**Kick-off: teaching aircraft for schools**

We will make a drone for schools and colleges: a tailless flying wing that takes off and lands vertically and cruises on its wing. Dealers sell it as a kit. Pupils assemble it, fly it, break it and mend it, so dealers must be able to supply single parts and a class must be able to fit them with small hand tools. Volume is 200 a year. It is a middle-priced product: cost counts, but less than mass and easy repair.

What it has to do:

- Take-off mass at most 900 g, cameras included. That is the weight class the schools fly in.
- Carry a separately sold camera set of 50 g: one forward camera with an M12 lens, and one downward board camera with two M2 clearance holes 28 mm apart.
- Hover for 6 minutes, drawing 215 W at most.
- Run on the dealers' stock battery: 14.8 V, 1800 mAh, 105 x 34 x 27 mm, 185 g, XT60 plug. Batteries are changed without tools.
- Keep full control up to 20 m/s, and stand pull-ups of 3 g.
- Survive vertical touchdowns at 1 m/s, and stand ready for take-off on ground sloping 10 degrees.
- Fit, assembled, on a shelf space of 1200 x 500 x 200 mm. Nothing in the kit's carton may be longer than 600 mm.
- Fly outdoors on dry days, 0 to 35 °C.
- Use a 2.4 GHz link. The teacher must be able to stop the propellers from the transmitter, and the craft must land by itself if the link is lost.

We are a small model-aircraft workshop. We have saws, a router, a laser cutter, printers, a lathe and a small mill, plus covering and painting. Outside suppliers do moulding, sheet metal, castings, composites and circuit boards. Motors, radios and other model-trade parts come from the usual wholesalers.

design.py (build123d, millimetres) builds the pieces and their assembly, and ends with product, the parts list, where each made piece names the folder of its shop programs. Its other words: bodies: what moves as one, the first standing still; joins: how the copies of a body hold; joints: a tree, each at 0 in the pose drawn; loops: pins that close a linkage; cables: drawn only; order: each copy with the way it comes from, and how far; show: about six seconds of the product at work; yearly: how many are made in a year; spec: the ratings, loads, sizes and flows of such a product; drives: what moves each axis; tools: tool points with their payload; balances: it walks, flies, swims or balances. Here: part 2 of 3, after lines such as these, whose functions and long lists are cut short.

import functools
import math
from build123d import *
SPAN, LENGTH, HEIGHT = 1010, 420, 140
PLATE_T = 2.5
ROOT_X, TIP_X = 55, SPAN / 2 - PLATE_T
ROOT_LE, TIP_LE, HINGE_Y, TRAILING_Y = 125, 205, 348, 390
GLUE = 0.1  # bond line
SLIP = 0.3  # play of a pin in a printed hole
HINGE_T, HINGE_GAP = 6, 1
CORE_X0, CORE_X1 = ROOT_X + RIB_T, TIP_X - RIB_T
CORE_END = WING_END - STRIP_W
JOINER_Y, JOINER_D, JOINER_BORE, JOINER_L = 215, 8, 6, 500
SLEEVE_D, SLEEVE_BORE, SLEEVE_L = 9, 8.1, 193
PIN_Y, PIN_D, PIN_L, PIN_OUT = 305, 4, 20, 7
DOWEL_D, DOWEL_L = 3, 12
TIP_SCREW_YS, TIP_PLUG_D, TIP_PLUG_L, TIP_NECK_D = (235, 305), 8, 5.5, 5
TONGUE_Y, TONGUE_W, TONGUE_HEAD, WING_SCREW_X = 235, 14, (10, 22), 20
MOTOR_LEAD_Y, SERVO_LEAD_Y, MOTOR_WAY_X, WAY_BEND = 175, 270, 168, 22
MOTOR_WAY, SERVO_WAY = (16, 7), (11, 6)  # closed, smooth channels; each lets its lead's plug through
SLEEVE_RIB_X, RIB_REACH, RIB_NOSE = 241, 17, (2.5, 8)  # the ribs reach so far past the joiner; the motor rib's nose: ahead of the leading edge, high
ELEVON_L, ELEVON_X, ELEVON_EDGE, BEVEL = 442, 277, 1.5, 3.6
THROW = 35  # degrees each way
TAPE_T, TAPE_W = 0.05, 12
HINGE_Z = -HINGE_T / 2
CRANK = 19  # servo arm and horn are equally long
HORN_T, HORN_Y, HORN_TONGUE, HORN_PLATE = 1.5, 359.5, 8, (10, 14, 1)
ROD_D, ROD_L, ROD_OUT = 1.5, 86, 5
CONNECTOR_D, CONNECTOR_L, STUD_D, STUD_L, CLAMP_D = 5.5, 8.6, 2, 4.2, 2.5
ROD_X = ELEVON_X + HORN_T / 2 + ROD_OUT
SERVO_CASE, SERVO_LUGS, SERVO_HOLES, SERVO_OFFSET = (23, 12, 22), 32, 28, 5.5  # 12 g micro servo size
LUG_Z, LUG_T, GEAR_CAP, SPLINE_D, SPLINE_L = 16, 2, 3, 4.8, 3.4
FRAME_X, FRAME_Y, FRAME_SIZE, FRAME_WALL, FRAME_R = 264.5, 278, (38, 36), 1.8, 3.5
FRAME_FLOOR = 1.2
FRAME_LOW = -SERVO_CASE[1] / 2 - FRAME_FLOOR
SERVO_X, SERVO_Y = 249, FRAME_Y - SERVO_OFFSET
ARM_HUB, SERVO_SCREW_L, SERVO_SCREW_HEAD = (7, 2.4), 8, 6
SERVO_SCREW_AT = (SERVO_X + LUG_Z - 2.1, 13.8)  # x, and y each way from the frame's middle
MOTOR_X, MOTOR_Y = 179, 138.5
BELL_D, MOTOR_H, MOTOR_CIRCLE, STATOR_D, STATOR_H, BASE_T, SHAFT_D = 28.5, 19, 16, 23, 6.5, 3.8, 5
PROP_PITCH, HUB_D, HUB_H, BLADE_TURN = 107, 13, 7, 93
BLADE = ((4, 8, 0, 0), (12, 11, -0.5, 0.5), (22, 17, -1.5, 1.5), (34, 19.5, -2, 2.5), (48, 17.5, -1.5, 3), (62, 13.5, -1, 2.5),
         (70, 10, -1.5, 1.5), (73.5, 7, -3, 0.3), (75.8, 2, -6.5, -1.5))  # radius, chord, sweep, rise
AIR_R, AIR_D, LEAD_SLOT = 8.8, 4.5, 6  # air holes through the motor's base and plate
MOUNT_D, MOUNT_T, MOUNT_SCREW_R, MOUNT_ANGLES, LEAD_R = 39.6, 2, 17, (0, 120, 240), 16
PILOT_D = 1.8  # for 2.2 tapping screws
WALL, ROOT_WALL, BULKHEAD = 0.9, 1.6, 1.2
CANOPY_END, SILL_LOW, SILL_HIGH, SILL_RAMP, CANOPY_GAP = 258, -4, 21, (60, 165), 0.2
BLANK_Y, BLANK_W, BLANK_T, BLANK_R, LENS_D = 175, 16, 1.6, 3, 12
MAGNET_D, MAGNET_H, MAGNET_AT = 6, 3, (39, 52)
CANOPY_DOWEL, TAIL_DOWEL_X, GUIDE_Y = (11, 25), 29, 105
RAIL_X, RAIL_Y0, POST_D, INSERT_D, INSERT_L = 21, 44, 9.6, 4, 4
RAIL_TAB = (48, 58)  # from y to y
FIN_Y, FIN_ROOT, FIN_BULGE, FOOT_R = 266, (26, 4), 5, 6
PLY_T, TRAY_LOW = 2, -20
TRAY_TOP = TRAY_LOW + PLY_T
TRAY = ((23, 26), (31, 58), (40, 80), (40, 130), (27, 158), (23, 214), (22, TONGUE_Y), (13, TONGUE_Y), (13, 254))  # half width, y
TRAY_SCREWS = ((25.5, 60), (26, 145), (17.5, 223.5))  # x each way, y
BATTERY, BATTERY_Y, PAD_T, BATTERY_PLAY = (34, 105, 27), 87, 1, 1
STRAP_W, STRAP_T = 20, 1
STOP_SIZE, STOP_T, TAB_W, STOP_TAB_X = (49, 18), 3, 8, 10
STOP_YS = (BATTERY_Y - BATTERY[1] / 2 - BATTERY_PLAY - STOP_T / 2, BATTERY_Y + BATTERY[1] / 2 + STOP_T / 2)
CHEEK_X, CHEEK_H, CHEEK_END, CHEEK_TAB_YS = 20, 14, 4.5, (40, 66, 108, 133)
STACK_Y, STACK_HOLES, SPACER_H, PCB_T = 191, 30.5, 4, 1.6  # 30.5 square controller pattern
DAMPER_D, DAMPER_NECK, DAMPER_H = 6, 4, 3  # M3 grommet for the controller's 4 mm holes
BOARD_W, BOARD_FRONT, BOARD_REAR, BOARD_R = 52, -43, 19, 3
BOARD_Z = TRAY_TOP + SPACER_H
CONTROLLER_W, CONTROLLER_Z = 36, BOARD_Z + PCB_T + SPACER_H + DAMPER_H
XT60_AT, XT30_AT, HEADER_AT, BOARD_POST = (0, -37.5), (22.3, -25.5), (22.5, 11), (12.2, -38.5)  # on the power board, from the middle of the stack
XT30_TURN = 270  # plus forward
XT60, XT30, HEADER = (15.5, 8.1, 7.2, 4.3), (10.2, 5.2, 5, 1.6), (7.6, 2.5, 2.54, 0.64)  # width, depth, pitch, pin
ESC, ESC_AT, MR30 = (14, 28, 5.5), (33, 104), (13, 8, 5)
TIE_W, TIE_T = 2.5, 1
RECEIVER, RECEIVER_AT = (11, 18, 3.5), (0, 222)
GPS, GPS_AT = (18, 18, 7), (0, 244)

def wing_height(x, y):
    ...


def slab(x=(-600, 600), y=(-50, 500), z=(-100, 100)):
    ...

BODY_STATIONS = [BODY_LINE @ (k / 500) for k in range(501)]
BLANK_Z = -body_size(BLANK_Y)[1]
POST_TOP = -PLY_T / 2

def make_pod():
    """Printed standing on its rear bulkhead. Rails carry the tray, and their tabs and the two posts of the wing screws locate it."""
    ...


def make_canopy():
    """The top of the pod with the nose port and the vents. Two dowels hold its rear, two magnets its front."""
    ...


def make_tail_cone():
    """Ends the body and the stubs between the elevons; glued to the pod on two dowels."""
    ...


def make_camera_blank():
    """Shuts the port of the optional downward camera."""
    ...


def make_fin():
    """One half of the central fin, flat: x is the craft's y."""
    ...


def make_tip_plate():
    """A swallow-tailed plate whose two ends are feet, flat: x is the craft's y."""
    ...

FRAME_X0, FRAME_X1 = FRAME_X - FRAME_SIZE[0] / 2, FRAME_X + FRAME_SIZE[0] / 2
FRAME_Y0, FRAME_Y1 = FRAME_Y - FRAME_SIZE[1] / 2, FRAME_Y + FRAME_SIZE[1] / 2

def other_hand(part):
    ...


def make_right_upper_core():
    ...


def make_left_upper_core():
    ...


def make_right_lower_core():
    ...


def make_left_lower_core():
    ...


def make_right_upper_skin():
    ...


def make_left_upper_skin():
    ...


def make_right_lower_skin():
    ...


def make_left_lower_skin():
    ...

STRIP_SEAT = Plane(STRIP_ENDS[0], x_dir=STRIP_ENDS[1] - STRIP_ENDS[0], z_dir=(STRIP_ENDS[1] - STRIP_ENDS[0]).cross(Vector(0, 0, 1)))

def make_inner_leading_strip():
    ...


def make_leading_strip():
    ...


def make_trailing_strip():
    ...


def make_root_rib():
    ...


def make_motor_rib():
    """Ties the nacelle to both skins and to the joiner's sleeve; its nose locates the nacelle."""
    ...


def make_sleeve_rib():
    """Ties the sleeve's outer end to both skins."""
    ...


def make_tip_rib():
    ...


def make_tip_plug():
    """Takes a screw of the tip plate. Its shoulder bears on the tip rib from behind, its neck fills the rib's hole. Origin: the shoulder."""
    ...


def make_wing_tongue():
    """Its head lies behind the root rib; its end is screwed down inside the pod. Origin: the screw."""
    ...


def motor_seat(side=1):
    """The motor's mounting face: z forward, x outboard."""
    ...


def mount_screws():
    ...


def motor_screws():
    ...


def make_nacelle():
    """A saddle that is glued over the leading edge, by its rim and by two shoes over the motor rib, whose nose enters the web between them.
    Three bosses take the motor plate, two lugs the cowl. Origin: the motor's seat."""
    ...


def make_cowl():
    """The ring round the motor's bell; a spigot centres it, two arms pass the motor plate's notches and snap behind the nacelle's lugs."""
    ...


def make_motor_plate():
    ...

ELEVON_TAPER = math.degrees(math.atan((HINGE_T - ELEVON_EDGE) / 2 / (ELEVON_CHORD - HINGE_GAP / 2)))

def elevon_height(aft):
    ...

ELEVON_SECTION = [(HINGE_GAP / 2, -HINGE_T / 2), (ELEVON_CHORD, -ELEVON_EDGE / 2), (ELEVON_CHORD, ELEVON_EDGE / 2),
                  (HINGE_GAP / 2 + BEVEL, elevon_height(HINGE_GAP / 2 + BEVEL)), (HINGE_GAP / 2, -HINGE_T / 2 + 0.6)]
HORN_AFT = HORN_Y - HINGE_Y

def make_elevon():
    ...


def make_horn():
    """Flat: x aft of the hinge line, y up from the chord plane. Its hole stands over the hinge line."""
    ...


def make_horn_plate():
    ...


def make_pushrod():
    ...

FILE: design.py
def make_right_servo_frame():
    """A tub flush with the wing's face, about its own middle. The servo drops in with its arm on: its lugs slide into two slots,
    and two screws from above clamp them to the floor."""
    (w, l), case = FRAME_SIZE, SERVO_CASE
    lug, screw, top = SERVO_X + LUG_Z - FRAME_X, SERVO_SCREW_AT[0] - FRAME_X, case[1] / 2 - GLUE
    corner = lambda x, y: Vector(x - FRAME_X, y - FRAME_Y, wing_height(x, y) + 0.4)
    a, b, c = corner(FRAME_X0, FRAME_Y0), corner(FRAME_X1, FRAME_Y0), corner(FRAME_X0, FRAME_Y1)
    with BuildPart() as frame:
        with BuildSketch(Plane.XY.offset(FRAME_LOW)):
            RectangleRounded(w, l, FRAME_R)
        extrude(amount=25)
        chamfer(frame.edges().group_by(Axis.Z)[0], 0.4)
        with BuildSketch(Plane.XY.offset(FRAME_LOW + FRAME_FLOOR)):
            RectangleRounded(w - 2 * FRAME_WALL, l - 2 * FRAME_WALL, FRAME_R - FRAME_WALL)
        extrude(amount=25, mode=Mode.SUBTRACT)
        for x0, x1 in ((screw - 3, lug - GLUE), (lug + LUG_T + GLUE, lug + LUG_T + GLUE + FRAME_WALL)):
            for s in (1, -1):
                post = slab((x0, x1), sorted((s * (case[0] / 2 + GLUE), s * (l / 2 - 1))), (FRAME_LOW + 0.5, top))
                add(post.chamfer(0.3, None, post.edges().group_by(Axis.Z)[-1]))
        split(bisect_by=Plane(a, z_dir=(b - a).cross(c - a)), keep=Keep.BOTTOM)
        with Locations((screw, 0, top)), GridLocations(1, 2 * SERVO_SCREW_AT[1], 1, 2):
            Cylinder(PILOT_D / 2, 2 * (SERVO_SCREW_L + 1), mode=Mode.SUBTRACT)
            Cylinder(SERVO_SCREW_HEAD / 2 + 0.2, 10, align=(Align.CENTER, Align.CENTER, Align.MIN), mode=Mode.SUBTRACT)
        with BuildSketch(Plane.YZ.offset(-w / 2)):
            with Locations((SERVO_LEAD_Y - FRAME_Y, 0)):
                RectangleRounded(*SERVO_WAY, 1)  # in line with the lead's channel
        extrude(amount=FRAME_WALL + 0.5, mode=Mode.SUBTRACT)
        arm = ELEVON_X - FRAME_X
        add(slab((arm - HORN_T, arm + HORN_T), (-l / 2 - 1, -l / 2 + FRAME_WALL + 1), (8.5, 20)), mode=Mode.SUBTRACT)  # clears the arm at full throw
        with BuildSketch(Plane.XZ.offset(-l / 2)):
            with Locations((-w / 2 + 5.5, 5)):
                Circle(2)  # glue key
        extrude(amount=FRAME_WALL + 0.5, mode=Mode.SUBTRACT)
    return frame.part


def make_left_servo_frame():
    return other_hand(make_right_servo_frame())


# ======== Equipment tray
STRAP_X = BATTERY[0] / 2 + STRAP_T / 2
STACK = [(x * STACK_HOLES / 2, STACK_Y + y * STACK_HOLES / 2) for x in (1, -1) for y in (1, -1)]
BOARD_POSTS = [(side * BOARD_POST[0], STACK_Y + BOARD_POST[1]) for side in (1, -1)]  # they flank the XT60


def make_tray():
    """It lifts out with all that it carries. Its shoulders bear on the posts of the wing screws when the craft lands."""
    with BuildPart() as tray:
        with BuildSketch() as outline:
            Polygon(*TRAY, *[(-x, y) for x, y in TRAY[::-1]], align=None)
            fillet([v for v in outline.vertices() if abs(v.Y - TONGUE_Y) > 1], 3)
            with Locations(*STACK, *BOARD_POSTS):
                Circle(3.2 / 2, mode=Mode.SUBTRACT)
            for y, size in ((BATTERY_Y - 31, (24, 32)), (BATTERY_Y + 30, (24, 30)), (BLANK_Y + 7, (20, 38))):
                with Locations((0, y)):
                    RectangleRounded(*size, 5, mode=Mode.SUBTRACT)
            for side in (1, -1):
                with Locations((side * WING_SCREW_X, TONGUE_Y)):
                    Circle((POST_D + SLIP) / 2, mode=Mode.SUBTRACT)
                with Locations((side * (RAIL_X + SLIP / 2), sum(RAIL_TAB) / 2)):
                    Rectangle(WALL + 2 * SLIP, RAIL_TAB[1] - RAIL_TAB[0] + 2 * SLIP, mode=Mode.SUBTRACT)
                with Locations(*[(side * x, y) for x, y in TRAY_SCREWS]):
                    Circle(2.6 / 2, mode=Mode.SUBTRACT)
                with Locations((side * STRAP_X, BATTERY_Y)):
                    SlotOverall(STRAP_W + 4, 2.5, rotation=90, mode=Mode.SUBTRACT)
                with Locations(*[(side * STOP_TAB_X, y) for y in STOP_YS]):
                    Rectangle(TAB_W + 2 * GLUE, STOP_T + 2 * GLUE, mode=Mode.SUBTRACT)
                with Locations(*[(side * CHEEK_X, y) for y in CHEEK_TAB_YS]):
                    Rectangle(PLY_T + 2 * GLUE, TAB_W + 2 * GLUE, mode=Mode.SUBTRACT)
                with Locations((side * (ESC_AT[0] - ESC[0] / 2 - TIE_T), ESC_AT[1])):
                    Rectangle(2 * TIE_T, TIE_W + 1, mode=Mode.SUBTRACT)
                with Locations((side * ESC_AT[0], ESC_AT[1])):
                    SlotOverall(ESC[1] - 6, ESC[0] - 7, rotation=90, mode=Mode.SUBTRACT)  # air under the speed controller
        extrude(amount=PLY_T)
    return tray.part


def make_battery_stop():
    """One at each end of the battery, halved into both cheeks. Flat: y up from the tray."""
    with BuildPart() as stop:
        with BuildSketch() as outline:
            Rectangle(*STOP_SIZE, align=(Align.CENTER, Align.MIN))
            fillet(outline.vertices().group_by(Axis.Y)[-1], 4)
            with GridLocations(2 * STOP_TAB_X, 1, 2, 1):
                Rectangle(TAB_W, PLY_T, align=(Align.CENTER, Align.MAX))
            with GridLocations(2 * CHEEK_X, 1, 2, 1):
                Rectangle(PLY_T + 2 * GLUE, CHEEK_H + 2 * GLUE, mode=Mode.SUBTRACT)
        extrude(amount=STOP_T / 2, both=True)
    return stop.part


def make_battery_cheek():
    """Ties both stops to the tray, and stands between the battery and a speed controller. Flat: x is the craft's y, y up from the tray."""
    front, rear = STOP_YS[0] - STOP_T / 2 - CHEEK_END, STOP_YS[1] + STOP_T / 2 + CHEEK_END
    with BuildPart() as cheek:
        with BuildSketch() as outline:
            with Locations((front, 0)):
                Rectangle(rear - front, CHEEK_H, align=(Align.MIN, Align.MIN))
            fillet(outline.vertices().group_by(Axis.Y)[-1], 3)
            with Locations(*[(y, 0) for y in CHEEK_TAB_YS]):
                Rectangle(TAB_W, PLY_T, align=(Align.CENTER, Align.MAX))
            with Locations(*[(y, CHEEK_H) for y in STOP_YS]):
                Rectangle(STOP_T + 2 * GLUE, CHEEK_H, mode=Mode.SUBTRACT)
        extrude(amount=PLY_T / 2, both=True)
    return cheek.part


# Holes of the power board's sockets: x, y, diameter
SOCKET_HOLES = [*[(XT60_AT[0] + s * XT60[2] / 2, XT60_AT[1], 4.5) for s in (1, -1)],
                *[(side * XT30_AT[0], XT30_AT[1] + s * XT30[2] / 2, 1.8) for side in (1, -1) for s in (1, -1)],
                *[(side * HEADER_AT[0], HEADER_AT[1] + s * HEADER[2], 1.0) for side in (1, -1) for s in (1, 0, -1)]]


def make_power_board():
    """Fuses, shunts, bulk capacitors, 5 V converter and all power sockets. Origin: the middle of the stack."""
    with BuildPart() as board:
        with BuildSketch():
            with Locations((0, (BOARD_FRONT + BOARD_REAR) / 2)):
                RectangleRounded(BOARD_W, BOARD_REAR - BOARD_FRONT, BOARD_R)
            with Locations(*[(x, y - STACK_Y) for x, y in STACK + BOARD_POSTS]):
                Circle(3.2 / 2, mode=Mode.SUBTRACT)
            for x, y, d in SOCKET_HOLES:
                with Locations((x, y)):
                    Circle(d / 2, mode=Mode.SUBTRACT)
        extrude(amount=PCB_T)
    return board.part


# ======== Bought parts
UP = (Align.CENTER, Align.CENTER, Align.MIN)
DOWN = (Align.CENTER, Align.CENTER, Align.MAX)
PROP_Z = MOTOR_H
SHAFT_END = PROP_Z + HUB_H + 7.5


def make_motor_stator():
    """Base, bearing tube and twelve wound teeth; the leads leave by the lug on -x."""
    with BuildPart() as stator:
        Cylinder(BELL_D / 2 - 0.25, BASE_T, align=UP)
        with Locations((-LEAD_R, 0, 0)):
            Box(5, 5, BASE_T, align=UP)
        Cylinder(5.5, BASE_T + STATOR_H + 4, align=UP)
        with BuildSketch(Plane.XY.offset(BASE_T + 3)):
            Circle(6.5)
            with PolarLocations(STATOR_D / 2 - 3.2, 12):
                Rectangle(5.2, 2.8)
            with PolarLocations(STATOR_D / 2 - 0.6, 12):
                Rectangle(0.8, 4.4)
        extrude(amount=STATOR_H)
        Cylinder(2.03, 40, mode=Mode.SUBTRACT)
        Cylinder(3.6, 1.6, align=UP, mode=Mode.SUBTRACT)
        with Locations(*motor_screws()):
            Cylinder(3 / 2, BASE_T, align=UP, mode=Mode.SUBTRACT)
        with PolarLocations(AIR_R, 4):
            Cylinder(AIR_D / 2 + 0.5, BASE_T, align=UP, mode=Mode.SUBTRACT)
    return stator.part


def make_motor_rotor():
    """The bell with its six spokes and its shaft, which a screw head keeps in the bearings."""
    r, low, tube = BELL_D / 2, BASE_T + 0.7, BASE_T + STATOR_H + 4.05
    with BuildPart() as rotor:
        with BuildSketch(Plane.XZ):
            Polygon((0, 0.2), (3.2, 0.2), (3.2, 1.55), (2, 1.55), (2, tube), (4, tube), (5, MOTOR_H - 3), (STATOR_D / 2 + 0.3, MOTOR_H - 3.8), (STATOR_D / 2 + 0.3, low), (r, low),
                    (r, MOTOR_H - 3), (r - 1.5, MOTOR_H - 1.6), (HUB_D / 2 - 1, MOTOR_H - 0.8), (HUB_D / 2 - 1, MOTOR_H), (SHAFT_D / 2, MOTOR_H), (SHAFT_D / 2, SHAFT_END - 0.5),
                    (SHAFT_D / 2 - 0.5, SHAFT_END), (0, SHAFT_END), align=None)
        revolve(axis=Axis.Z)
        with BuildSketch(Plane.XY.offset(tube)):
            with PolarLocations(9, 6):
                Trapezoid(7.5, 4.6, 68, rotation=90)
        extrude(amount=6, mode=Mode.SUBTRACT)
    return rotor.part


def blade_section(r, chord, sweep, rise):
    angle = min(math.degrees(math.atan(PROP_PITCH / (2 * math.pi * r))), 36)
    thick = min(0.7 + 10 / r, chord / 3)
    plane = Plane.YZ.offset(r) * Pos(sweep, HUB_H / 2 + rise) * Rot(0, 0, angle)
    c = chord / 2
    faces = [[(c, 0), (c, high), (0, high), (-c, edge)] for high, edge in ((thick, 0.15), (-thick / 3, -0.15))]
    return plane * Wire([*(Edge.make_bezier(*points) for points in faces), Edge.make_line(faces[0][-1], faces[1][-1])])


@functools.cache
def make_left_propeller():
    """Turns anticlockwise, seen from the front."""
    blade = Solid.make_loft([blade_section(*row) for row in BLADE])
    with BuildPart() as propeller:
        Cylinder(HUB_D / 2, HUB_H, align=UP)
        add([blade.rotate(Axis.Z, BLADE_TURN + 120 * k) for k in range(3)])
        Cylinder((SHAFT_D + 0.05) / 2, 30, mode=Mode.SUBTRACT)
    return propeller.part


def make_right_propeller():
    return other_hand(make_left_propeller())


ARM_Z = ELEVON_X - HORN_T / 2 - SERVO_X


def make_servo_case():
    """z along the output from the case's bottom; the case lies toward +x."""
    l, w, h = SERVO_CASE
    with BuildPart() as case:
        with BuildSketch():
            with Locations((SERVO_OFFSET, 0)):
                RectangleRounded(l, w, 1)
        extrude(amount=h)
        with BuildSketch(Plane.XY.offset(LUG_Z)):
            with Locations((SERVO_OFFSET, 0)):
                RectangleRounded(SERVO_LUGS, w, 1)
                with GridLocations(SERVO_HOLES, 1, 2, 1):
                    Circle(2.3 / 2, mode=Mode.SUBTRACT)
        extrude(amount=LUG_T)
        with BuildSketch(Plane.XY.offset(h)):
            Circle(w / 2 - 0.3)
            with Locations((6.5, 0)):
                Circle(3)
        extrude(amount=GEAR_CAP - 1)
        with Locations((0, 0, h - 4)):
            Cylinder(SPLINE_D / 2 + 0.03, 10, align=UP, mode=Mode.SUBTRACT)
            Cylinder(4.1, 2.1, align=UP, mode=Mode.SUBTRACT)
    return case.part


def spline_section():
    """The servo's spline of 20 teeth."""
    radii = (SPLINE_D / 2, SPLINE_D / 2 - 0.25)
    return Face(Wire.make_polygon([(radii[k % 2] * math.cos(k * math.pi / 20), radii[k % 2] * math.sin(k * math.pi / 20), ARM_Z + 0.3) for k in range(40)]))


def make_servo_output():
    low = SERVO_CASE[2] - 3.95
    with BuildPart() as output:
        with Locations((0, 0, low)):
            Cylinder(4, 2, align=UP)
            Cylinder(SPLINE_D / 2, ARM_Z + 0.3 - SPLINE_L + 0.5 - low, align=UP)
        extrude(spline_section(), amount=SPLINE_L, dir=(0, 0, -1))
        with Locations((0, 0, ARM_Z + 0.3)):
            Cylinder(2 / 2, 5, align=DOWN, mode=Mode.SUBTRACT)
    return output.part


def make_servo_arm():
    with BuildPart() as arm:
        with BuildSketch(Plane.XY.offset(ARM_Z)):
            Circle(ARM_HUB[0] / 2)
            with Locations((CRANK / 2, 0)):
                SlotCenterToCenter(CRANK, 5)
            with Locations((0, 0), (CRANK, 0), (CRANK - 4, 0), (CRANK - 8, 0)):
                Circle((STUD_D + 0.1) / 2, mode=Mode.SUBTRACT)
        extrude(amount=HORN_T)
        with Locations((0, 0, ARM_Z)):
            Cylinder(ARM_HUB[0] / 2, ARM_HUB[1], align=DOWN)
        extrude(spline_section(), amount=SPLINE_L, dir=(0, 0, -1), mode=Mode.SUBTRACT)
    return arm.part


def make_rod_connector():
    """Swivels on its stud in the arm or horn, whose outer face is z = 0."""
    with BuildPart() as connector:
        with Locations((0, 0, 0.05)):
            Cylinder(CONNECTOR_D / 2, CONNECTOR_L, align=UP)
        chamfer(connector.edges().filter_by(GeomType.CIRCLE), 0.3)
        with Locations((0, 0, 0.05)):
            Cylinder(STUD_D / 2, STUD_L, align=DOWN)
        with Locations((0, 0, ROD_OUT + 0.05)):
            Cylinder(ROD_D / 2 + 0.05, 8, rotation=(0, 90, 0), mode=Mode.SUBTRACT)
            Cylinder(CLAMP_D / 2, 8, align=UP, mode=Mode.SUBTRACT)
    return connector.part


def make_hinge_tape():
    """About the middle of the hinge line. One strip follows the lower faces of wing and elevon; the other lines the groove and keeps the first from peeling."""
    half, gap, nose_top, bevel_top = TAPE_W / 2, HINGE_GAP / 2, Vector(ELEVON_SECTION[-1]), Vector(ELEVON_SECTION[-2])
    under = [(-half, -wing_height(ROOT_X, HINGE_Y - half)), (-gap, HINGE_Z), (gap, HINGE_Z), (half, -elevon_height(half))]
    end = nose_top + (bevel_top - nose_top) * 0.85
    lined = [(-gap, HINGE_T / 3), (-gap, HINGE_Z), (gap, HINGE_Z), (gap, nose_top.Y), (end.X, end.Y)]
    back = [(TAPE_T - gap, HINGE_T / 3), (TAPE_T - gap, HINGE_Z + TAPE_T), (gap - TAPE_T, HINGE_Z + TAPE_T), (gap - TAPE_T, nose_top.Y), (end.X - TAPE_T, end.Y)]
    with BuildPart() as tape:
        with BuildSketch(Plane.YZ):
            Polygon(*[(y, z - TAPE_T) for y, z in under], *under[::-1], align=None)
            Polygon(*lined, *back[::-1], align=None)
        extrude(amount=ELEVON_L / 2 - 1, both=True)
    return tape.part


def make_tube(d, bore, length):
    with BuildPart() as tube:
        Cylinder(d / 2, length, align=UP)
        chamfer(tube.edges().filter_by(GeomType.CIRCLE), min(0.3, (d - bore) / 5))
        if bore:
            Cylinder(bore / 2, length, align=UP, mode=Mode.SUBTRACT)
    return tube.part


def make_insert():
    with BuildPart() as insert:
        Cylinder(INSERT_D / 2, INSERT_L, align=DOWN)
        Cylinder(3 / 2, INSERT_L, align=DOWN, mode=Mode.SUBTRACT)
    return insert.part


def make_block(size, edge=0.0):
    with BuildPart() as block:
        Box(*size, align=UP)
        if edge:
            fillet(block.edges().filter_by(Axis.Y), edge)
    return block.part


def make_band(w, h, width, t):
    """A strap or tie round something w wide and h high; z = 0 is the tray's underside."""
    with BuildPart() as band:
        with BuildSketch(Plane.XZ):
            with Locations((0, h / 2)):
                RectangleRounded(w + 2 * t, h + 2 * t, t + 0.1)
                RectangleRounded(w, h, 0.1, mode=Mode.SUBTRACT)
        extrude(amount=width / 2, both=True)
    return band.part


def make_speed_controller():
    """The tie lies in the gap between its two rows of fins."""
    with BuildPart() as esc:
        add(make_block(ESC, 1))
        with Locations((0, 0, ESC[2])), GridLocations(2.7, 8 + TIE_W + 0.2, 5, 2):
            Box(0.8, 8, 5, align=UP)
    return esc.part


def make_damper():
    """A grommet whose neck keeps the board off the screw; z = 0 is the board's underside."""
    r, neck = DAMPER_D / 2, DAMPER_NECK / 2
    with BuildPart() as damper:
        with BuildSketch(Plane.XZ):
            Polygon((1.5, -DAMPER_H), (r - 0.6, -DAMPER_H), (r, 1 - DAMPER_H), (r, 0), (neck, 0), (neck, PCB_T), (r, PCB_T), (r, PCB_T + DAMPER_H - 1),
                    (r - 0.6, PCB_T + DAMPER_H), (1.5, PCB_T + DAMPER_H), align=None)
        revolve(axis=Axis.Z)
    return damper.part


# Upright sockets of the flight controller: x, y, width
CONTROLLER_SOCKETS = {"power": (0, 15.5, 10), "receiver": (-7, 10, 5), "gps": (7, 10, 6), "right": (7, -15.5, 5), "left": (-7, -15.5, 5), "camera": (0, -15.5, 5)}


def make_flight_controller():
    with BuildPart() as board:
        with BuildSketch():
            RectangleRounded(CONTROLLER_W, CONTROLLER_W, 2.5)
            with GridLocations(STACK_HOLES, STACK_HOLES, 2, 2):
                Circle(DAMPER_NECK / 2, mode=Mode.SUBTRACT)
        extrude(amount=PCB_T)
        with Locations((0, 0, PCB_T)):
            Box(10, 10, 1.4, align=UP)  # processor
            with Locations((-9, -3), (-9, 3)):
                Box(3, 3, 1, align=UP)  # gyroscopes and barometer
            with Locations((CONTROLLER_W / 2 - 3.6, 0)):
                Box(7.2, 9, 3.2, align=UP)  # USB-C
            for x, y, width in CONTROLLER_SOCKETS.values():
                with Locations((x, y)):
                    Box(width, 4.4, 3, align=UP)
    return board.part


def keyed_outline(w, d):
    """A plug's outline, with two corners off so that it goes in one way only. On XT60 and XT30 that end, at -x, is minus, and the square one plus."""
    c = d / 4
    return Face(Wire.make_polygon([(w / 2, d / 2), (c - w / 2, d / 2), (-w / 2, d / 2 - c), (-w / 2, c - d / 2), (c - w / 2, -d / 2), (w / 2, -d / 2)]))


SHROUD, PLUG_GRIP = 0.7, 0.03


def make_socket(kind, height, depth, pins=2):
    """A keyed socket; its solder pins point down."""
    w, d, pitch, pin = kind
    with BuildPart() as socket:
        extrude(keyed_outline(w, d), amount=height, dir=(0, 0, 1))
        extrude(Pos(0, 0, height) * keyed_outline(w - 2 * SHROUD, d - 2 * SHROUD), amount=depth, dir=(0, 0, -1), mode=Mode.SUBTRACT)
        if pins:
            with GridLocations(pitch, 1, pins, 1):
                Cylinder(pin / 2, PCB_T + 1, align=DOWN)
    return socket.part


def make_plug(kind, grip, depth):
    """z = 0 is the socket's mouth."""
    w, d = kind[:2]
    with BuildPart() as plug:
        extrude(keyed_outline(w, d), amount=grip, dir=(0, 0, 1))
        extrude(keyed_outline(w - 2 * SHROUD + PLUG_GRIP, d - 2 * SHROUD + PLUG_GRIP), amount=depth, dir=(0, 0, -1))
    return plug.part


def make_servo_header():
    w, d, pitch, pin = HEADER
    with BuildPart() as header:
        Box(w, d, 2.5, align=UP)
        with Locations((0, 0, -3)), GridLocations(pitch, 1, 3, 1):
            Box(pin, pin, 11.5, align=UP)
    return header.part


def make_servo_plug():
    w, d, pitch, pin = HEADER
    with BuildPart() as plug:
        extrude(keyed_outline(w + 0.4, d + 0.2), amount=SERVO_PLUG_H, dir=(0, 0, 1))
        with GridLocations(pitch, 1, 3, 1):
            Box(pin - PLUG_GRIP, pin - PLUG_GRIP, 6.5, align=UP, mode=Mode.SUBTRACT)
    return plug.part


def make_gps():
    with BuildPart() as gps:
        Box(GPS[0], GPS[1], 3, align=UP)
        with Locations((0, 0, 3)):
            Box(15, 15, GPS[2] - 3, align=UP)  # patch antenna
    return gps.part


# Height of the socket, depth of its mouth, length of the plug's grip
XT60_H, XT30_H, MR30_H, SERVO_PLUG_H = (12, 7.5, 8), (7.5, 5, 5.5), (8, 5, 6), 14
MR30_KIND = (MR30[0], MR30[2], 3.5, 2)


def make_screw(d, length, head_d, head_h, key=0.0, point=0.0, crown=0.0):
    """Origin under the head. key: across the flats of its socket, or a cross recess if left out; point: length of a tapping screw's tip."""
    tip, cone = (0.2, point) if point else (0.38 * d, 0.12 * d)
    with BuildPart() as screw:
        with BuildSketch(Plane.XZ):
            with BuildLine():
                shoulder = (head_d / 2, head_h - (crown or 0.25))
                top = (head_d / 2 - (0.26 * head_d if crown else 0.25), head_h)
                Polyline(top, (0, head_h), (0, -length), (tip, -length), (d / 2, cone - length), (d / 2, 0), (head_d / 2, 0), shoulder)
                SagittaArc(top, shoulder, 0.15) if crown else Line(top, shoulder)
            make_face()
        revolve(axis=Axis.Z)
        with BuildSketch(Plane.XY.offset(head_h)):
            if key:
                RegularPolygon(key / 2, 6, major_radius=False)
            else:
                Rectangle(0.5 * head_d, 0.5)
                Rectangle(0.5, 0.5 * head_d)
        extrude(amount=-0.55 * head_h, mode=Mode.SUBTRACT)
    return screw.part


def make_nut(d, flats, height, collar=(0, 0)):
    with BuildPart() as nut:
        with BuildSketch():
            RegularPolygon(flats / 2, 6, major_radius=False)
        extrude(amount=height)
        if collar[0]:
            with Locations((0, 0, height)):
                Cone(collar[0] / 2, collar[0] / 2 - 0.5, collar[1], align=UP)
        Cylinder(d / 2, 30, mode=Mode.SUBTRACT)
    return nut.part


def clearance(pitch):
    """How far under the nose's tip the belly and the feet reach at this pitch."""
    s, c = math.sin(math.radians(pitch)), math.cos(math.radians(pitch))
    return max(p.Z * c - p.Y * s for p in BODY_STATIONS), HEIGHT / 2 * c - (LENGTH - 2 * FOOT_R) * s


PITCH = min((k / 100 for k in range(1000)), key=lambda a: abs(clearance(a)[0] - clearance(a)[1]))
POSE = Pos(0, 0, max(clearance(PITCH))) * Rot(PITCH, 0, 0)
SIDES = {"right": 1, "left": -1}


def at(x, y, z):
    return [round(v, 3) for v in (POSE * Pos(x, y, z)).position]


def way(x, y, z):
    return [round(v, 5) for v in Vector(x, y, z).rotate(Axis.X, PITCH)]


def wing(side):
    """Pieces that are the same on both faces are turned over for the left wing."""
    return POSE * Rot(0, 0 if side > 0 else 180, 0)


def outboard(side, x, y, z, x_dir=(0, 1, 0)):
    """A place whose z points toward that wing's tip."""
    return POSE * Plane((side * x, y, z), x_dir=x_dir, z_dir=(side, 0, 0)).location


def along_y(x, y, z):
    return POSE * Plane((x, y, z), x_dir=(1, 0, 0), z_dir=(0, 1, 0)).location


ARM_EYE, HORN_EYE = Vector(0, SERVO_Y, CRANK), Vector(0, HINGE_Y, HINGE_Z + CRANK)
ROD_WAY = (HORN_EYE - ARM_EYE).normalized()
ARM_FACE = ELEVON_X + HORN_T / 2
BOARD_TOP = BOARD_Z + PCB_T
MR30_Y = ESC_AT[1] + ESC[1] / 2

if __name__ == "__main__":
    both = SIDES.values()
    motors = [POSE * motor_seat(side).location for side in both]
    eyes = [outboard(side, ARM_FACE, eye.Y, eye.Z, ROD_WAY) for side in both for eye in (ARM_EYE, HORN_EYE)]
    servos = [outboard(side, SERVO_X, SERVO_Y, 0) for side in both]
    arms = [outboard(side, SERVO_X, SERVO_Y, 0, (0, 0, 1)) for side in both]
    hinges = [POSE * Pos(side * ELEVON_X, HINGE_Y, 0) for side in both]
    horn_plates = [Pos(0, HORN_AFT, elevon_height(HORN_AFT)) * Rot(-ELEVON_TAPER, 0, 0),
                   Pos(0, HORN_AFT, -elevon_height(HORN_AFT) - TAPE_T) * Rot(180 + ELEVON_TAPER, 0, 0)]
    on_board = lambda x, y, turn=0: POSE * Pos(x, STACK_Y + y, BOARD_TOP) * Rot(0, 0, turn)
    xt30s = [on_board(side * XT30_AT[0], XT30_AT[1], XT30_TURN) for side in both]
    headers = [on_board(side * HEADER_AT[0], HEADER_AT[1], 90) for side in both]
    mr30s = [along_y(side * ESC_AT[0], MR30_Y, TRAY_TOP + ESC[2] / 2) for side in both]

    outer_strip, inner_strip, trailing_strip = make_leading_strip(), make_inner_leading_strip(), make_trailing_strip()
    root_rib, motor_rib, sleeve_rib, tip_rib, tip_plug = make_root_rib(), make_motor_rib(), make_sleeve_rib(), make_tip_rib(), make_tip_plug()
    battery_stop, battery_cheek = make_battery_stop(), make_battery_cheek()
    tongue, tip_plate, fin, nacelle, cowl, motor_plate = make_wing_tongue(), make_tip_plate(), make_fin(), make_nacelle(), make_cowl(), make_motor_plate()
    elevon, horn, horn_plate, pushrod, tape, connector = make_elevon(), make_horn(), make_horn_plate(), make_pushrod(), make_hinge_tape(), make_rod_connector()
    stator, rotor, servo_case, servo_output, servo_arm = make_motor_stator(), make_motor_rotor(), make_servo_case(), make_servo_output(), make_servo_arm()
    sleeve, pin, dowel = make_tube(SLEEVE_D, SLEEVE_BORE, SLEEVE_L), make_tube(PIN_D, 0, PIN_L), make_tube(DOWEL_D, 0, DOWEL_L)
    magnet, insert, damper, spacer = make_tube(MAGNET_D, 0, MAGNET_H), make_insert(), make_damper(), make_nut(3, 5.5, SPACER_H)
    short_screw, stack_screw = make_screw(3, 5, 5.7, 1.65, key=2, crown=1.3), make_screw(3, 25, 5.7, 1.65, key=2, crown=1.3)
    wing_screw, mount_screw = make_screw(3, 6, 5.7, 1.65, key=2, crown=1.3), make_screw(2.2, 9.5, 4.2, 1.8, point=1.7, crown=0.8)
    servo_screw, board_screw = make_screw(2.2, SERVO_SCREW_L, SERVO_SCREW_HEAD, 1.8, point=1, crown=1.2), make_screw(3, 12, 5.7, 1.65, key=2, crown=1.3)
    clamp_screw, arm_screw = make_screw(CLAMP_D, 4, 4.5, 2.5, key=2), make_screw(2, 5, 4, 1.6, crown=0.9)
    prop_nut, stack_nut, stud_nut = make_nut(SHAFT_D, 8, 4.7, (7.5, 1.5)), make_nut(3, 5.5, 2.9, (5.3, 1.1)), make_nut(STUD_D, 4, 1.6)
    esc, tie = make_speed_controller(), make_band(ESC[0], PLY_T + ESC[2], TIE_W, TIE_T)
    xt30_socket, xt30_plug = make_socket(XT30, *XT30_H[:2]), make_plug(XT30, XT30_H[2], XT30_H[1])
    mr30_socket, mr30_plug = make_socket(MR30_KIND, *MR30_H[:2], pins=0), make_plug(MR30_KIND, MR30_H[2], MR30_H[1])
    header, servo_plug = make_servo_header(), make_servo_plug()

    assembly = Compound(children=[
        POSE * make_pod(),  # Pod-1
        POSE * make_canopy(),  # Canopy-1
        POSE * make_tail_cone(),  # Tail cone-1
        POSE * Pos(0, BLANK_Y, BLANK_Z) * make_camera_blank(),  # Camera blank-1
        *[wing(side) * Plane.YZ.offset(-PLATE_T / 2).location * fin for side in both],  # Fin
        *[along_y(side * TAIL_DOWEL_X, HINGE_Y - DOWEL_L / 2, 0) * dowel for side in both],  # Dowel
        *[along_y(side * CANOPY_DOWEL[0], CANOPY_END - DOWEL_L / 2, CANOPY_DOWEL[1]) * dowel for side in both],  # Dowel
        *[outboard(side, CORE_X1, y, 0) * tip_plug for side in both for y in TIP_SCREW_YS],  # Tip plug
        *[outboard(side, SPAN / 2, y, 0) * mount_screw for side in both for y in TIP_SCREW_YS],  # Tip screw
        *[POSE * Pos(side * MAGNET_AT[0], MAGNET_AT[1], SILL_LOW + CANOPY_GAP / 2 + z) * magnet for z in (-MAGNET_H, 0) for side in both],  # Magnet
        *[POSE * Pos(side * WING_SCREW_X, TONGUE_Y, POST_TOP) * insert for side in both],  # Insert
        *[POSE * Pos(side * WING_SCREW_X, TONGUE_Y, PLY_T / 2) * wing_screw for side in both],  # Wing screw
        outboard(1, -JOINER_L / 2, JOINER_Y, 0) * make_tube(JOINER_D, JOINER_BORE, JOINER_L),  # Joiner-1

        POSE * make_right_upper_core(),  # Right upper core-1
        POSE * make_right_lower_core(),  # Right lower core-1
        POSE * make_left_upper_core(),  # Left upper core-1
        POSE * make_left_lower_core(),  # Left lower core-1

        POSE * make_right_upper_skin(),  # Right upper skin-1
        POSE * make_right_lower_skin(),  # Right lower skin-1
        POSE * make_left_upper_skin(),  # Left upper skin-1
        POSE * make_left_lower_skin(),  # Left lower skin-1
        *[wing(side) * STRIP_SEAT.location * outer_strip for side in both],  # Leading strip
        *[wing(side) * STRIP_SEAT.location * inner_strip for side in both],  # Inner leading strip
        *[wing(side) * Pos(CORE_X0, CORE_END, 0) * trailing_strip for side in both],  # Trailing strip
        *[outboard(side, ROOT_X, 0, 0) * root_rib for side in both],  # Root rib
        *[outboard(side, MOTOR_X, 0, 0) * motor_rib for side in both],  # Motor rib
        *[outboard(side, SLEEVE_RIB_X, 0, 0) * sleeve_rib for side in both],  # Sleeve rib
        *[outboard(side, CORE_X1, 0, 0) * tip_rib for side in both],  # Tip rib
        *[outboard(1, side * (TIP_X + PLATE_T / 2) - PLATE_T / 2, 0, 0) * tip_plate for side in both],  # Tip plate
        *[wing(side) * Pos(WING_SCREW_X, TONGUE_Y, -PLY_T / 2) * tongue for side in both],  # Wing tongue
        *[outboard(side, ROOT_X, JOINER_Y, 0) * sleeve for side in both],  # Joiner sleeve
        *[outboard(side, ROOT_X - PIN_OUT, PIN_Y, 0) * pin for side in both],  # Locating pin

        *[place * nacelle for place in motors],  # Nacelle
        *[place * cowl for place in motors],  # Cowl
        *[place * motor_plate for place in motors],  # Motor plate
        *[place * Pos(x, y, 0) * mount_screw for place in motors for x, y in mount_screws()],  # Mount screw
        *[place * Pos(x, y, -MOUNT_T) * Rot(180, 0, 0) * short_screw for place in motors for x, y in motor_screws()],  # Motor screw
        *[place * stator for place in motors],  # Motor stator
        *[place * rotor for place in motors],  # Motor rotor
        POSE * Plane((MOTOR_X, MOTOR_Y - PROP_Z, 0), x_dir=(1, 0, 0), z_dir=(0, -1, 0)).location * make_right_propeller(),  # Right propeller-1
        POSE * Plane((-MOTOR_X, MOTOR_Y - PROP_Z, 0), x_dir=(1, 0, 0), z_dir=(0, -1, 0)).location * make_left_propeller(),  # Left propeller-1
        *[place * Pos(0, 0, PROP_Z + HUB_H) * prop_nut for place in motors],  # Propeller nut

        *[place * elevon for place in hinges],  # Elevon
        *[place * tape for place in hinges],  # Hinge tape
        *[place * Plane.YZ.offset(-HORN_T / 2).location * horn for place in hinges],  # Horn
        *[place * face * horn_plate for place in hinges for face in horn_plates],  # Horn plate
        POSE * Pos(FRAME_X, FRAME_Y, 0) * make_right_servo_frame(),  # Right servo frame-1
        POSE * Pos(-FRAME_X, FRAME_Y, 0) * make_left_servo_frame(),  # Left servo frame-1
        *[place * servo_case for place in servos],  # Servo case
        *[POSE * Pos(side * SERVO_SCREW_AT[0], FRAME_Y + end * SERVO_SCREW_AT[1], SERVO_CASE[1] / 2) * servo_screw for side in both for end in (1, -1)],  # Servo screw
        *[place * servo_output for place in arms],  # Servo output
        *[place * servo_arm for place in arms],  # Servo arm
        *[place * Pos(0, 0, ARM_Z + HORN_T) * arm_screw for place in arms],  # Arm screw
        *[place * connector for place in eyes],  # Rod connector
        *[place * Pos(0, 0, -HORN_T - 0.05 - 1.6) * stud_nut for place in eyes],  # Connector nut
        *[place * Pos(0, 0, ROD_OUT + ROD_D / 2 + 4) * clamp_screw for place in eyes],  # Clamp screw
        *[POSE * Plane((ARM_EYE + HORN_EYE) / 2 + Vector(side * ROD_X, 0, 0), x_dir=(1, 0, 0), z_dir=ROD_WAY).location * pushrod for side in both],  # Pushrod

        POSE * Pos(0, 0, TRAY_LOW) * make_tray(),  # Tray-1
        *[POSE * Pos(side * x, y, TRAY_TOP) * mount_screw for side in both for x, y in TRAY_SCREWS],  # Tray screw
        *[POSE * Pos(0, y, TRAY_TOP) * Rot(90, 0, 0) * battery_stop for y in STOP_YS],  # Battery stop
        *[outboard(1, side * CHEEK_X, 0, TRAY_TOP) * battery_cheek for side in both],  # Battery cheek
        POSE * Pos(0, BATTERY_Y, TRAY_TOP) * make_block((BATTERY[0] - 4, 90, PAD_T)),  # Battery pad-1
        POSE * Pos(0, BATTERY_Y, TRAY_TOP + PAD_T) * make_block(BATTERY, 2),  # Battery-1
        POSE * Pos(0, BATTERY_Y, TRAY_LOW) * make_band(BATTERY[0], PLY_T + PAD_T + BATTERY[2], STRAP_W, STRAP_T),  # Battery strap-1
        *[POSE * Pos(x, y, TRAY_LOW) * Rot(180, 0, 0) * stack_screw for x, y in STACK],  # Stack screw
        *[POSE * Pos(x, y, TRAY_LOW) * Rot(180, 0, 0) * board_screw for x, y in BOARD_POSTS],  # Board screw
        *[POSE * Pos(x, y, z) * spacer for z, places in ((TRAY_TOP, STACK + BOARD_POSTS), (BOARD_TOP, STACK)) for x, y in places],  # Spacer
        POSE * Pos(0, STACK_Y, BOARD_Z) * make_power_board(),  # Power board-1
        *[POSE * Pos(x, y, CONTROLLER_Z) * damper for x, y in STACK],  # Damper
        POSE * Pos(0, STACK_Y, CONTROLLER_Z) * make_flight_controller(),  # Flight controller-1
        *[POSE * Pos(x, y, CONTROLLER_Z + PCB_T + DAMPER_H) * stack_nut for x, y in STACK],  # Stack nut
        *[POSE * Pos(x, y, BOARD_TOP) * stack_nut for x, y in BOARD_POSTS],  # Board nut
        on_board(*XT60_AT) * make_socket(XT60, *XT60_H[:2]),  # Battery socket-1
        on_board(*XT60_AT) * Pos(0, 0, XT60_H[0]) * make_plug(XT60, XT60_H[2], XT60_H[1]),  # Battery plug-1
        *[place * xt30_socket for place in xt30s],  # Power socket
        *[place * Pos(0, 0, XT30_H[0]) * xt30_plug for place in xt30s],  # Power plug
        *[place * header for place in headers],  # Servo header
        *[place * Pos(0, 0, 2.5) * servo_plug for place in headers],  # Servo plug
        *[POSE * Pos(side * ESC_AT[0], ESC_AT[1], TRAY_LOW) * tie for side in both],  # Cable tie
        *[POSE * Pos(side * ESC_AT[0], ESC_AT[1], TRAY_TOP) * esc for side in both],  # Speed controller
        *[place * mr30_socket for place in mr30s],  # Motor socket
        *[place * Pos(0, 0, MR30_H[0]) * mr30_plug for place in mr30s],  # Motor plug
        POSE * Pos(*RECEIVER_AT, TRAY_TOP) * Rot(0, 0, 90) * make_block(RECEIVER, 0.8),  # Receiver-1
        POSE * Pos(*GPS_AT, TRAY_TOP) * make_gps(),  # Satellite receiver-1
    ])


# ======== The product
POD_GREY, WHITE, FILM, BARE, GLASS_YELLOW = "#cfcfcd paint", "#e8e8e6 paint", "#101012 paint", "plywood", "#cdb95c plastic"
FOAM = "#d9dee6 plastic"
FORE, AFT, ABOVE, BELOW = way(0, -1, 0), way(0, 1, 0), way(0, 0, 1), way(0, 0, -1)


def made(name, material, finish):
    return {name: {"folder": name.lower().replace(" ", "_"), "material": material, "finish": finish}}


def bought(name, what, finish=None, material=None, grams=None, **more):
    given = {"bought": what, "finish": finish, "material": material, "grams": grams, **more}
    return {name: {key: value for key, value in given.items() if value}}


def tapped(d, pitch, start, end, male=False):
    return {"male": male, "d": d, "pitch": pitch, "from": list(start), "to": list(end)}


def copies(name, k, each=1):
    """The copies of a piece on wing k: 1 is the right one, 2 the left."""
    return [f"{name}-{(k - 1) * each + i + 1}" for i in range(each)]


def put(names, source=None, travel=30, **more):
    return {"put": [names] if isinstance(names, str) else names, **({"from": source, "travel": travel} if source else {}), **more}


def cable(d, finish, *points):
    return {"d": d, "finish": finish, "through": [["frame", at(*place), way(*heading)] for place, heading in points]}


MOTOR = "brushless outrunner motor 2306.5, 2300 rpm/V, 14.8 V 35 A"
SERVO = "metal-geared micro servo 12 g, 5 V 0.8 A, 0.25 N m"
pieces = {
    **made("Pod", "PLA", POD_GREY), **made("Canopy", "PLA", POD_GREY), **made("Tail cone", "PLA", POD_GREY), **made("Camera blank", "PLA", "#6a6a6c plastic"),
    **made("Fin", "plywood", FILM), **made("Tip plate", "plywood", WHITE),
    **made("Right upper core", "foam", FOAM), **made("Right lower core", "foam", FOAM), **made("Left upper core", "foam", FOAM), **made("Left lower core", "foam", FOAM),
    **made("Inner leading strip", "cedar", FILM), **made("Motor rib", "plywood", BARE), **made("Sleeve rib", "plywood", BARE),
    **made("Right upper skin", "cedar", FILM), **made("Right lower skin", "cedar", FILM), **made("Left upper skin", "cedar", FILM), **made("Left lower skin", "cedar", FILM),
    **made("Leading strip", "cedar", FILM), **made("Trailing strip", "cedar", WHITE), **made("Root rib", "plywood", FILM), **made("Tip rib", "plywood", FILM),
    **made("Wing tongue", "plywood", BARE), **made("Nacelle", "PETG", WHITE), **made("Cowl", "PETG", WHITE), **made("Motor plate", "plywood", BARE),
    **made("Elevon", "cedar", FILM), **made("Horn", "phenolic laminate", GLASS_YELLOW), **made("Horn plate", "phenolic laminate", GLASS_YELLOW),
    **made("Pushrod", "stainless steel 304", "stainless steel"), **made("Right servo frame", "PLA", "white plastic"), **made("Left servo frame", "PLA", "white plastic"),
    **made("Tray", "plywood", BARE), **made("Battery stop", "plywood", BARE), **made("Battery cheek", "plywood", BARE), **made("Power board", "FR4", "green plastic"),
    **bought("Joiner", f"carbon tube {JOINER_D} x {JOINER_BORE} x {JOINER_L}", "black plastic", "carbon fibre", 17),
    **bought("Joiner sleeve", f"glass-fibre tube {SLEEVE_D} x {SLEEVE_BORE} x {SLEEVE_L}", "#c9cf9a plastic", "glass fibre", 4.2),
    **bought("Locating pin", f"carbon rod {PIN_D} x {PIN_L}", "black plastic", "carbon fibre", 0.4),
    **bought("Dowel", f"carbon rod {DOWEL_D} x {DOWEL_L}", "black plastic", "carbon fibre", 0.13),
    **made("Tip plug", "PLA", "white plastic"), **bought("Tip screw", "TAPPING 2.2x9.5"),
    **bought("Magnet", f"MAGNET {MAGNET_D}x{MAGNET_H}"), **bought("Insert", f"INSERT M3x{INSERT_L}"), **bought("Wing screw", "ISO7380 M3x6"),
    **bought("Motor stator", MOTOR, "#2a2320 paint", "aluminium", 18,
             threads=[tapped(3, 0.5, (x, y, 0), (x, y, BASE_T)) for x, y in motor_screws()]),
    **bought("Motor rotor", MOTOR, "black paint", "aluminium", 13, threads=[tapped(SHAFT_D, 0.8, (0, 0, PROP_Z + 4), (0, 0, SHAFT_END), male=True)]),
    **bought("Right propeller", "three-blade propeller 6042, clockwise", "black plastic", "PC", 5),
    **bought("Left propeller", "three-blade propeller 6042, anticlockwise", "black plastic", "PC", 5),
    **bought("Propeller nut", "ISO7040 M5", "blackened steel"), **bought("Motor screw", "ISO7380 M3x5"), **bought("Mount screw", "TAPPING 2.2x9.5"),
    **bought("Servo case", SERVO, "#7c2429 paint", "aluminium", 11),
    **bought("Servo screw", f"washer-head tapping screw 2.2 x {SERVO_SCREW_L}, cross recess", "blackened steel", "steel", 0.4, threads=[tapped(2.2, -0.8, (0, 0, 0), (0, 0, -SERVO_SCREW_L), male=True)]),
    **bought("Servo output", SERVO, "steel", "steel", 1, threads=[tapped(2, 0.4, (0, 0, ARM_Z + 0.3), (0, 0, ARM_Z - 4.7))]),
    **bought("Servo arm", "aluminium servo arm, 20-tooth spline", "aluminium", "aluminium", 0.6), **bought("Arm screw", "ISO7045 M2x5"),
    **bought("Rod connector", "swivelling pushrod connector for 1.5 wire, M2 stud", "nickel", "brass", 1.2,
             threads=[tapped(STUD_D, 0.4, (0, 0, -HORN_T), (0, 0, 0.05 - STUD_L), male=True), tapped(CLAMP_D, 0.45, (0, 0, CONNECTOR_L + 0.05), (0, 0, ROD_OUT))]),
    **bought("Connector nut", "ISO4032 M2"), **bought("Clamp screw", "ISO4762 M2.5x4"),
    **bought("Hinge tape", f"self-adhesive polyurethane hinge tape {TAPE_W} x {TAPE_T}, two strips", "clear", "TPU", 0.7, flexible=True),
    **bought("Battery", "lithium polymer battery 4S 14.8 V 1800 mAh 75C, with balance lead", "#27457a plastic", "plastic", 185),
    **bought("Battery pad", "self-adhesive non-slip foam pad", "black rubber", "foam", 0.6),
    **bought("Battery strap", f"hook-and-loop battery strap {STRAP_W} wide", "#b3261e plastic", "fabric", 2.5, flexible=True),
    **bought("Stack screw", "ISO7380 M3x25"), **bought("Stack nut", "ISO10511 M3"),
    **bought("Board screw", "ISO7380 M3x12"), **bought("Board nut", "ISO10511 M3"), **bought("Tray screw", "TAPPING 2.2x9.5"),
    **bought("Spacer", f"nylon hexagon spacer M3 x {SPACER_H}", "white plastic", "PA6", 0.1, threads=[tapped(3, 0.5, (0, 0, 0), (0, 0, SPACER_H))]),
    **bought("Damper", f"silicone damping grommet M3, for a {DAMPER_NECK} mm hole", "#d86a1e rubber", "silicone", 0.15),
    **bought("Flight controller", "flight controller 30.5 x 30.5, 5 V 0.4 A, with gyroscopes, accelerometers and barometer", "#1c2a5a plastic", "FR4", 7),
    **bought("Speed controller", "brushless speed controller 35 A, 3 to 4S, with current limit and finned aluminium heat sink", "#1a1a1a plastic", "FR4", 8),
    **bought("Cable tie", f"nylon cable tie {TIE_W} wide", "white plastic", "PA6", 0.2, flexible=True),
    **bought("Receiver", "2.4 GHz radio receiver with ceramic antenna, 5 V 0.1 A", "#20242a plastic", "FR4", 1),
    **bought("Satellite receiver", "GNSS receiver with compass and patch antenna, 5 V 0.05 A", "#b79a74 plastic", "FR4", 5),
    **bought("Battery socket", "XT60 board connector, 60 A", "yellow plastic", "PA6", 3.2), **bought("Battery plug", "XT60 cable plug, 60 A", "yellow plastic", "PA6", 3.4),
    **bought("Power socket", "XT30 board connector, 30 A", "yellow plastic", "PA6", 0.8), **bought("Power plug", "XT30 cable plug, 30 A", "yellow plastic", "PA6", 0.9),
    **bought("Motor socket", "MR30 three-pole connector, 30 A", "yellow plastic", "PA6", 1.1), **bought("Motor plug", "MR30 three-pole cable plug, 30 A", "yellow plastic", "PA6", 1.2),
    **bought("Servo header", "pin header connector 1 x 3, pitch 2.54, 3 A", "black plastic", "PA6", 0.15), **bought("Servo plug", "servo cable plug 1 x 3, pitch 2.54, 3 A", "black plastic", "PA6", 0.4),
}

bodies, joints, loops, drives, groups = {"frame": ["Pod-1"]}, [], [], [], []
# Blank, pad and receivers stick by tape and peel off, the strap shuts by hook and loop, and plugs hold by their contacts' springs
joins = [["Tail cone-1", "Pod-1", "glue"], ["Camera blank-1", "Pod-1", "glue"],
         ["Battery pad-1", "Tray-1", "glue"], ["Receiver-1", "Tray-1", "glue"], ["Satellite receiver-1", "Tray-1", "glue"],
         ["Battery strap-1", "Battery-1", "tie"], ["Battery strap-1", "Tray-1", "tie"],
         ["Battery socket-1", "Power board-1", "solder"], ["Battery plug-1", "Battery socket-1", "press"]]

for k, (hand, side) in enumerate(SIDES.items(), 1):
    one, Hand = (lambda name: f"{name}-{k}"), hand.title()
    skins, frame, propeller = [f"{Hand} upper skin-1", f"{Hand} lower skin-1"], f"{Hand} servo frame-1", f"{Hand} propeller-1"
    cores, strips = [f"{Hand} upper core-1", f"{Hand} lower core-1"], [one("Inner leading strip"), one("Leading strip")]
    ribs = [one("Motor rib"), one("Sleeve rib")]
    plates, tip_plugs = copies("Horn plate", k, 2), copies("Tip plug", k, 2)
    connectors, nuts, clamps = (copies(name, k, 2) for name in ("Rod connector", "Connector nut", "Clamp screw"))
    out, inward, across = way(side, 0, 0), way(-side, 0, 0), [1, 0, 0]

    bodies |= {f"{hand} propeller": [one("Motor rotor"), propeller, one("Propeller nut")], f"{hand} servo arm": [one("Servo output"), one("Servo arm"), one("Arm screw")],
               f"{hand} pushrod": [one("Pushrod"), *connectors, *nuts, *clamps], f"{hand} elevon": [one("Elevon"), one("Horn"), *plates]}
    joints += [
        {"name": f"{hand} propeller", "type": "hinge", "on": "frame", "moves": f"{hand} propeller", "at": at(side * MOTOR_X, MOTOR_Y - MOTOR_H / 2, 0), "axis": way(0, side, 0)},
        {"name": f"{hand} servo", "type": "hinge", "on": "frame", "moves": f"{hand} servo arm", "at": at(side * (SERVO_X + SERVO_CASE[2]), SERVO_Y, 0), "axis": across, "range": [-THROW, THROW]},
        {"name": f"{hand} pushrod", "type": "hinge", "on": f"{hand} servo arm", "moves": f"{hand} pushrod", "at": at(side * ELEVON_X, SERVO_Y, CRANK), "axis": across, "range": [-THROW, THROW]},
        {"name": f"{hand} elevon", "type": "hinge", "on": "frame", "moves": f"{hand} elevon", "at": at(side * ELEVON_X, HINGE_Y, HINGE_Z), "axis": across, "range": [-THROW, THROW],
         "flexes": one("Hinge tape")}]
    loops += [{"between": [f"{hand} pushrod", f"{hand} elevon"], "at": at(side * ELEVON_X, HINGE_Y, HINGE_Z + CRANK), "axis": across}]
    # Motor: 4.15 mN m/A, 20 A steady, limited to 30 A: about 19,000 rpm and 11 N standing, 24,000 rpm in flight; hover at 1.07 kg takes 5.3 N, 0.059 N m and 13,000 rpm.
    # Servo: 0.1 s for 60 degrees; the linkage is a parallelogram, 1 to 1. Full throw at 20 m/s takes about 0.07 N m, and the two strips of tape (E = 100 MPa, strained 3 %, which they spring back from) 0.002 N m more.
    drives += [{"joint": f"{hand} propeller", "by": [one("Motor stator"), one("Motor rotor")], "rated": 0.083, "peak": 0.125, "speed": 24000 * 6, "brake": False},
               {"joint": f"{hand} servo", "by": [one("Servo case"), one("Servo output")], "rated": 0.1, "peak": 0.25, "speed": 600, "brake": False}]

    on_core = [frame, *tip_plugs, *strips, *ribs, *map(one, ("Trailing strip", "Root rib", "Tip rib", "Joiner sleeve", "Wing tongue", "Locating pin"))]
    glued = [cores, *zip(skins, cores), *[(name, core) for name in on_core for core in cores], *[(rib, name) for rib in ribs for name in (*skins, one("Joiner sleeve"))],
             *[(skin, one(name)) for skin in skins for name in ("Trailing strip", "Root rib", "Tip rib", "Nacelle")],
             *[(one(name), one("Root rib")) for name in ("Wing tongue", "Locating pin", "Joiner sleeve", "Inner leading strip", "Trailing strip")],
             *[(plug, one("Tip rib")) for plug in tip_plugs], (frame, skins[0]),
             *[(one("Nacelle"), name) for name in (*strips, one("Motor rib"))], *[(one("Hinge tape"), name) for name in (skins[1], one("Trailing strip"), one("Elevon"))],
             *[(plate, one(name)) for plate in plates for name in ("Elevon", "Horn")], (one("Horn"), one("Elevon")),
             (one("Fin"), "Pod-1"), (one("Fin"), "Tail cone-1"), (one("Dowel"), "Pod-1"), (one("Dowel"), "Tail cone-1"), (f"Dowel-{k + 2}", "Canopy-1"),
             (one("Magnet"), "Pod-1"), (f"Magnet-{k + 2}", "Canopy-1"), (one("Battery stop"), "Tray-1"),
             *[(one("Battery cheek"), name) for name in ("Tray-1", "Battery stop-1", "Battery stop-2")]]
    joins += [[a, b, "glue"] for a, b in [*glued, *zip(nuts, connectors)]]  # tapes stick by their own adhesive, the connectors' nuts by thread lock
    # Motor, arm and clamp screws are set with removable thread lock
    joins += [[one("Cowl"), one("Nacelle"), "snap"], [one("Magnet"), f"Magnet-{k + 2}", "magnet"], [one("Insert"), "Pod-1", "press"], [one("Motor socket"), one("Speed controller"), "solder"],
              *[[one(name), "Power board-1", "solder"] for name in ("Power socket", "Servo header")], *[[one("Cable tie"), name, "tie"] for name in (one("Speed controller"), "Tray-1")],
              *[[one(a), one(b), "press"] for a, b in (("Power plug", "Power socket"), ("Motor plug", "Motor socket"), ("Servo plug", "Servo header"))]]

    # A draw cord is laid in each channel before the core is closed. It pulls the lead through, plug first, just before motor or servo goes in,
    # and an old lead pulls it back. The plugs are listed where they are plugged in
    rod_way = way(*ROD_WAY)
    groups += [
        {"group": f"{hand} motor", "steps": [put([one("Motor stator"), one("Motor rotor")]), put(one("Motor plate"), AFT), put(copies("Motor screw", k, 4), AFT)]},
        {"group": f"{hand} servo", "steps": [put([one("Servo case"), one("Servo output")]), put(one("Servo arm"), out), put(one("Arm screw"), out)]},
        {"group": f"{hand} elevon", "steps": [put(one("Elevon")), put(one("Hinge tape"), FORE), put(plates[0], ABOVE), put(one("Horn"), ABOVE), put(plates[1], BELOW)]},
        {"group": f"{hand} spar", "steps": [put(one("Joiner sleeve")), put(one("Motor rib"), out, 80), put(one("Sleeve rib"), out)]},
        {"group": f"{hand} wing", "steps": [
            put(cores[1]), put(f"@{hand} spar", ABOVE), put([one("Wing tongue"), one("Locating pin"), *tip_plugs], ABOVE), put(cores[0], ABOVE), put(one("Root rib"), inward, 60),
            put(one("Tip rib"), out), put(one("Trailing strip"), AFT), put(strips, FORE), put(skins[0], ABOVE), put(skins[1], BELOW),
            put(frame, ABOVE), put(f"@{hand} servo", ABOVE), put(copies("Servo screw", k, 2), ABOVE),
            put(one("Nacelle"), FORE, 70), put(f"@{hand} motor", FORE, 40), put(copies("Mount screw", k, 3), FORE, 45),
            put(one("Cowl"), FORE, 35), put(f"@{hand} elevon", AFT, 50), put(connectors, out, 10), put(nuts, inward, 10),
            put(one("Pushrod"), rod_way, 100), put(clamps, out, 10), put(one("Tip plate"), out), put(copies("Tip screw", k, 2), out)]}]

every = lambda name, count=2, first=1: [f"{name}-{first + i}" for i in range(count)]
order = [
    *groups,
    {"group": "board", "steps": [put("Power board-1"), put(["Battery socket-1", *every("Power socket"), *every("Servo header")], ABOVE)]},
    {"group": "controller", "steps": [put("Flight controller-1"), put(every("Damper", 4), ABOVE, 12)]},
    {"group": "tray", "steps": [put("Tray-1"), put([*every("Battery cheek"), "Battery pad-1", "Receiver-1", "Satellite receiver-1"], ABOVE), put(every("Battery stop"), ABOVE),
                                put([*every("Stack screw", 4), *every("Board screw")], BELOW), put(every("Spacer", 6), ABOVE), put("@board", ABOVE),
                                put([*every("Spacer", 4, 7), *every("Board nut")], ABOVE), put("@controller", ABOVE), put(every("Stack nut", 4), ABOVE),
                                put(every("Speed controller"), ABOVE), put(every("Motor socket"), AFT, 12), put(every("Cable tie"), in_place="tied"),
                                put("Battery-1", ABOVE, 40), put("Battery strap-1", in_place="threaded")]},
    {"group": "canopy", "steps": [put("Canopy-1"), put(every("Magnet", 2, 3), BELOW), put(every("Dowel", 2, 3), AFT)]},
    put("Pod-1"), put([*every("Insert"), *every("Magnet")], ABOVE, 50), put("Camera blank-1", BELOW), put(every("Dowel"), AFT), put("Tail cone-1", AFT),
    put("Fin-1", ABOVE), put("Fin-2", BELOW), put("@tray", ABOVE, 70), put(every("Tray screw", 6), ABOVE, 60), put("Joiner-1", way(1, 0, 0), JOINER_L / 2 + 70),
    put("@right wing", way(1, 0, 0), JOINER_L / 2), put("@left wing", way(-1, 0, 0), JOINER_L / 2), put(every("Wing screw"), ABOVE, 40),
    put(every("Motor plug"), path=[way(0, 7, 0), way(0, 0, 60)]), put([*every("Power plug"), *every("Servo plug")], ABOVE, 50),
    put("Battery plug-1", ABOVE, 50), put("@canopy", path=[way(0, -7, 0), way(0, 0, 70)]), put(["Right propeller-1", "Left propeller-1"], FORE), put(every("Propeller nut"), FORE),
]

# Supply rails
#   14.8 V, 60 A peak and 14.5 A in hover: battery, XT60 plug (the main isolator), and back through 0.5 milliohm of shunts. It feeds, each by a fuse of its own,
#     the right and the left speed controller (30 A fuse, XT30 socket), the 5 V converter (3 A fuse) and the socket of the camera set (1 A fuse)
#   5 V, 3 A: step-down converter on the power board, for both servos (0.8 A each), the flight controller and, through it, both receivers;
#     it stays up when a motor's fuse opens
# Each motor: its 35 A speed controller, by three 16 AWG silicone wires that are soldered on at the motor's base (4 W/m in hover, 11 W/m at 20 A)
#   and an MR30 plug; no brake or encoder, the windings give its position
# Each speed controller: two 16 AWG leads from the power board, and a signal pair from the flight controller
# Each servo with its potentiometer: a flat three-wire lead to its header on the power board, whose eight-way lead brings the pulses
#   from the flight controller and takes it 5 V, battery voltage and current
# The camera set's lead comes up through the tray's window to its supply socket, and to the flight controller's spare port
# Cooling of a motor, 20 W in hover: the bell's spokes fan air through the windings; it leaves by the ring inside the cowl (140 mm2), and through
#   base, plate and the lead's channel (100 mm2) to the pod and its vents. At 5 m/s that carries 1.4 W/K
# Cooling of a speed controller, 1.5 W in hover: fins and five copper leads give 0.04 W/K in still air, a rise of under 40 K; plywood and 9 mm keep it from the battery
# Stop: the transmitter's arming switch cuts both motors through the flight controller; pulling the XT60 plug cuts everything
# Fail-safe: without the radio link the flight controller flies home and lands, or lands where it is if it has no satellite fix, and disarms on the ground
# The flight pack has no protection board: the flight controller warns at 3.5 V a cell and lands at 3.3. The speed controllers' own cut-off is switched off
X, Y, Z = Vector(1, 0, 0), Vector(0, 1, 0), Vector(0, 0, 1)
ESC_TOP, SOCKET_TOP = TRAY_TOP + ESC[2], CONTROLLER_Z + PCB_T + 3
POLES = (("red rubber", 1), ("black rubber", -1))
SERVO_WIRE, SERVO_CORES = 1.1, (("orange rubber", -1), ("red rubber", 0), ("brown rubber", 1))  # pulses, 5 V, ground


def into_controller(socket):
    x, y, _ = CONTROLLER_SOCKETS[socket]
    return (x, STACK_Y + y, SOCKET_TOP), -Z
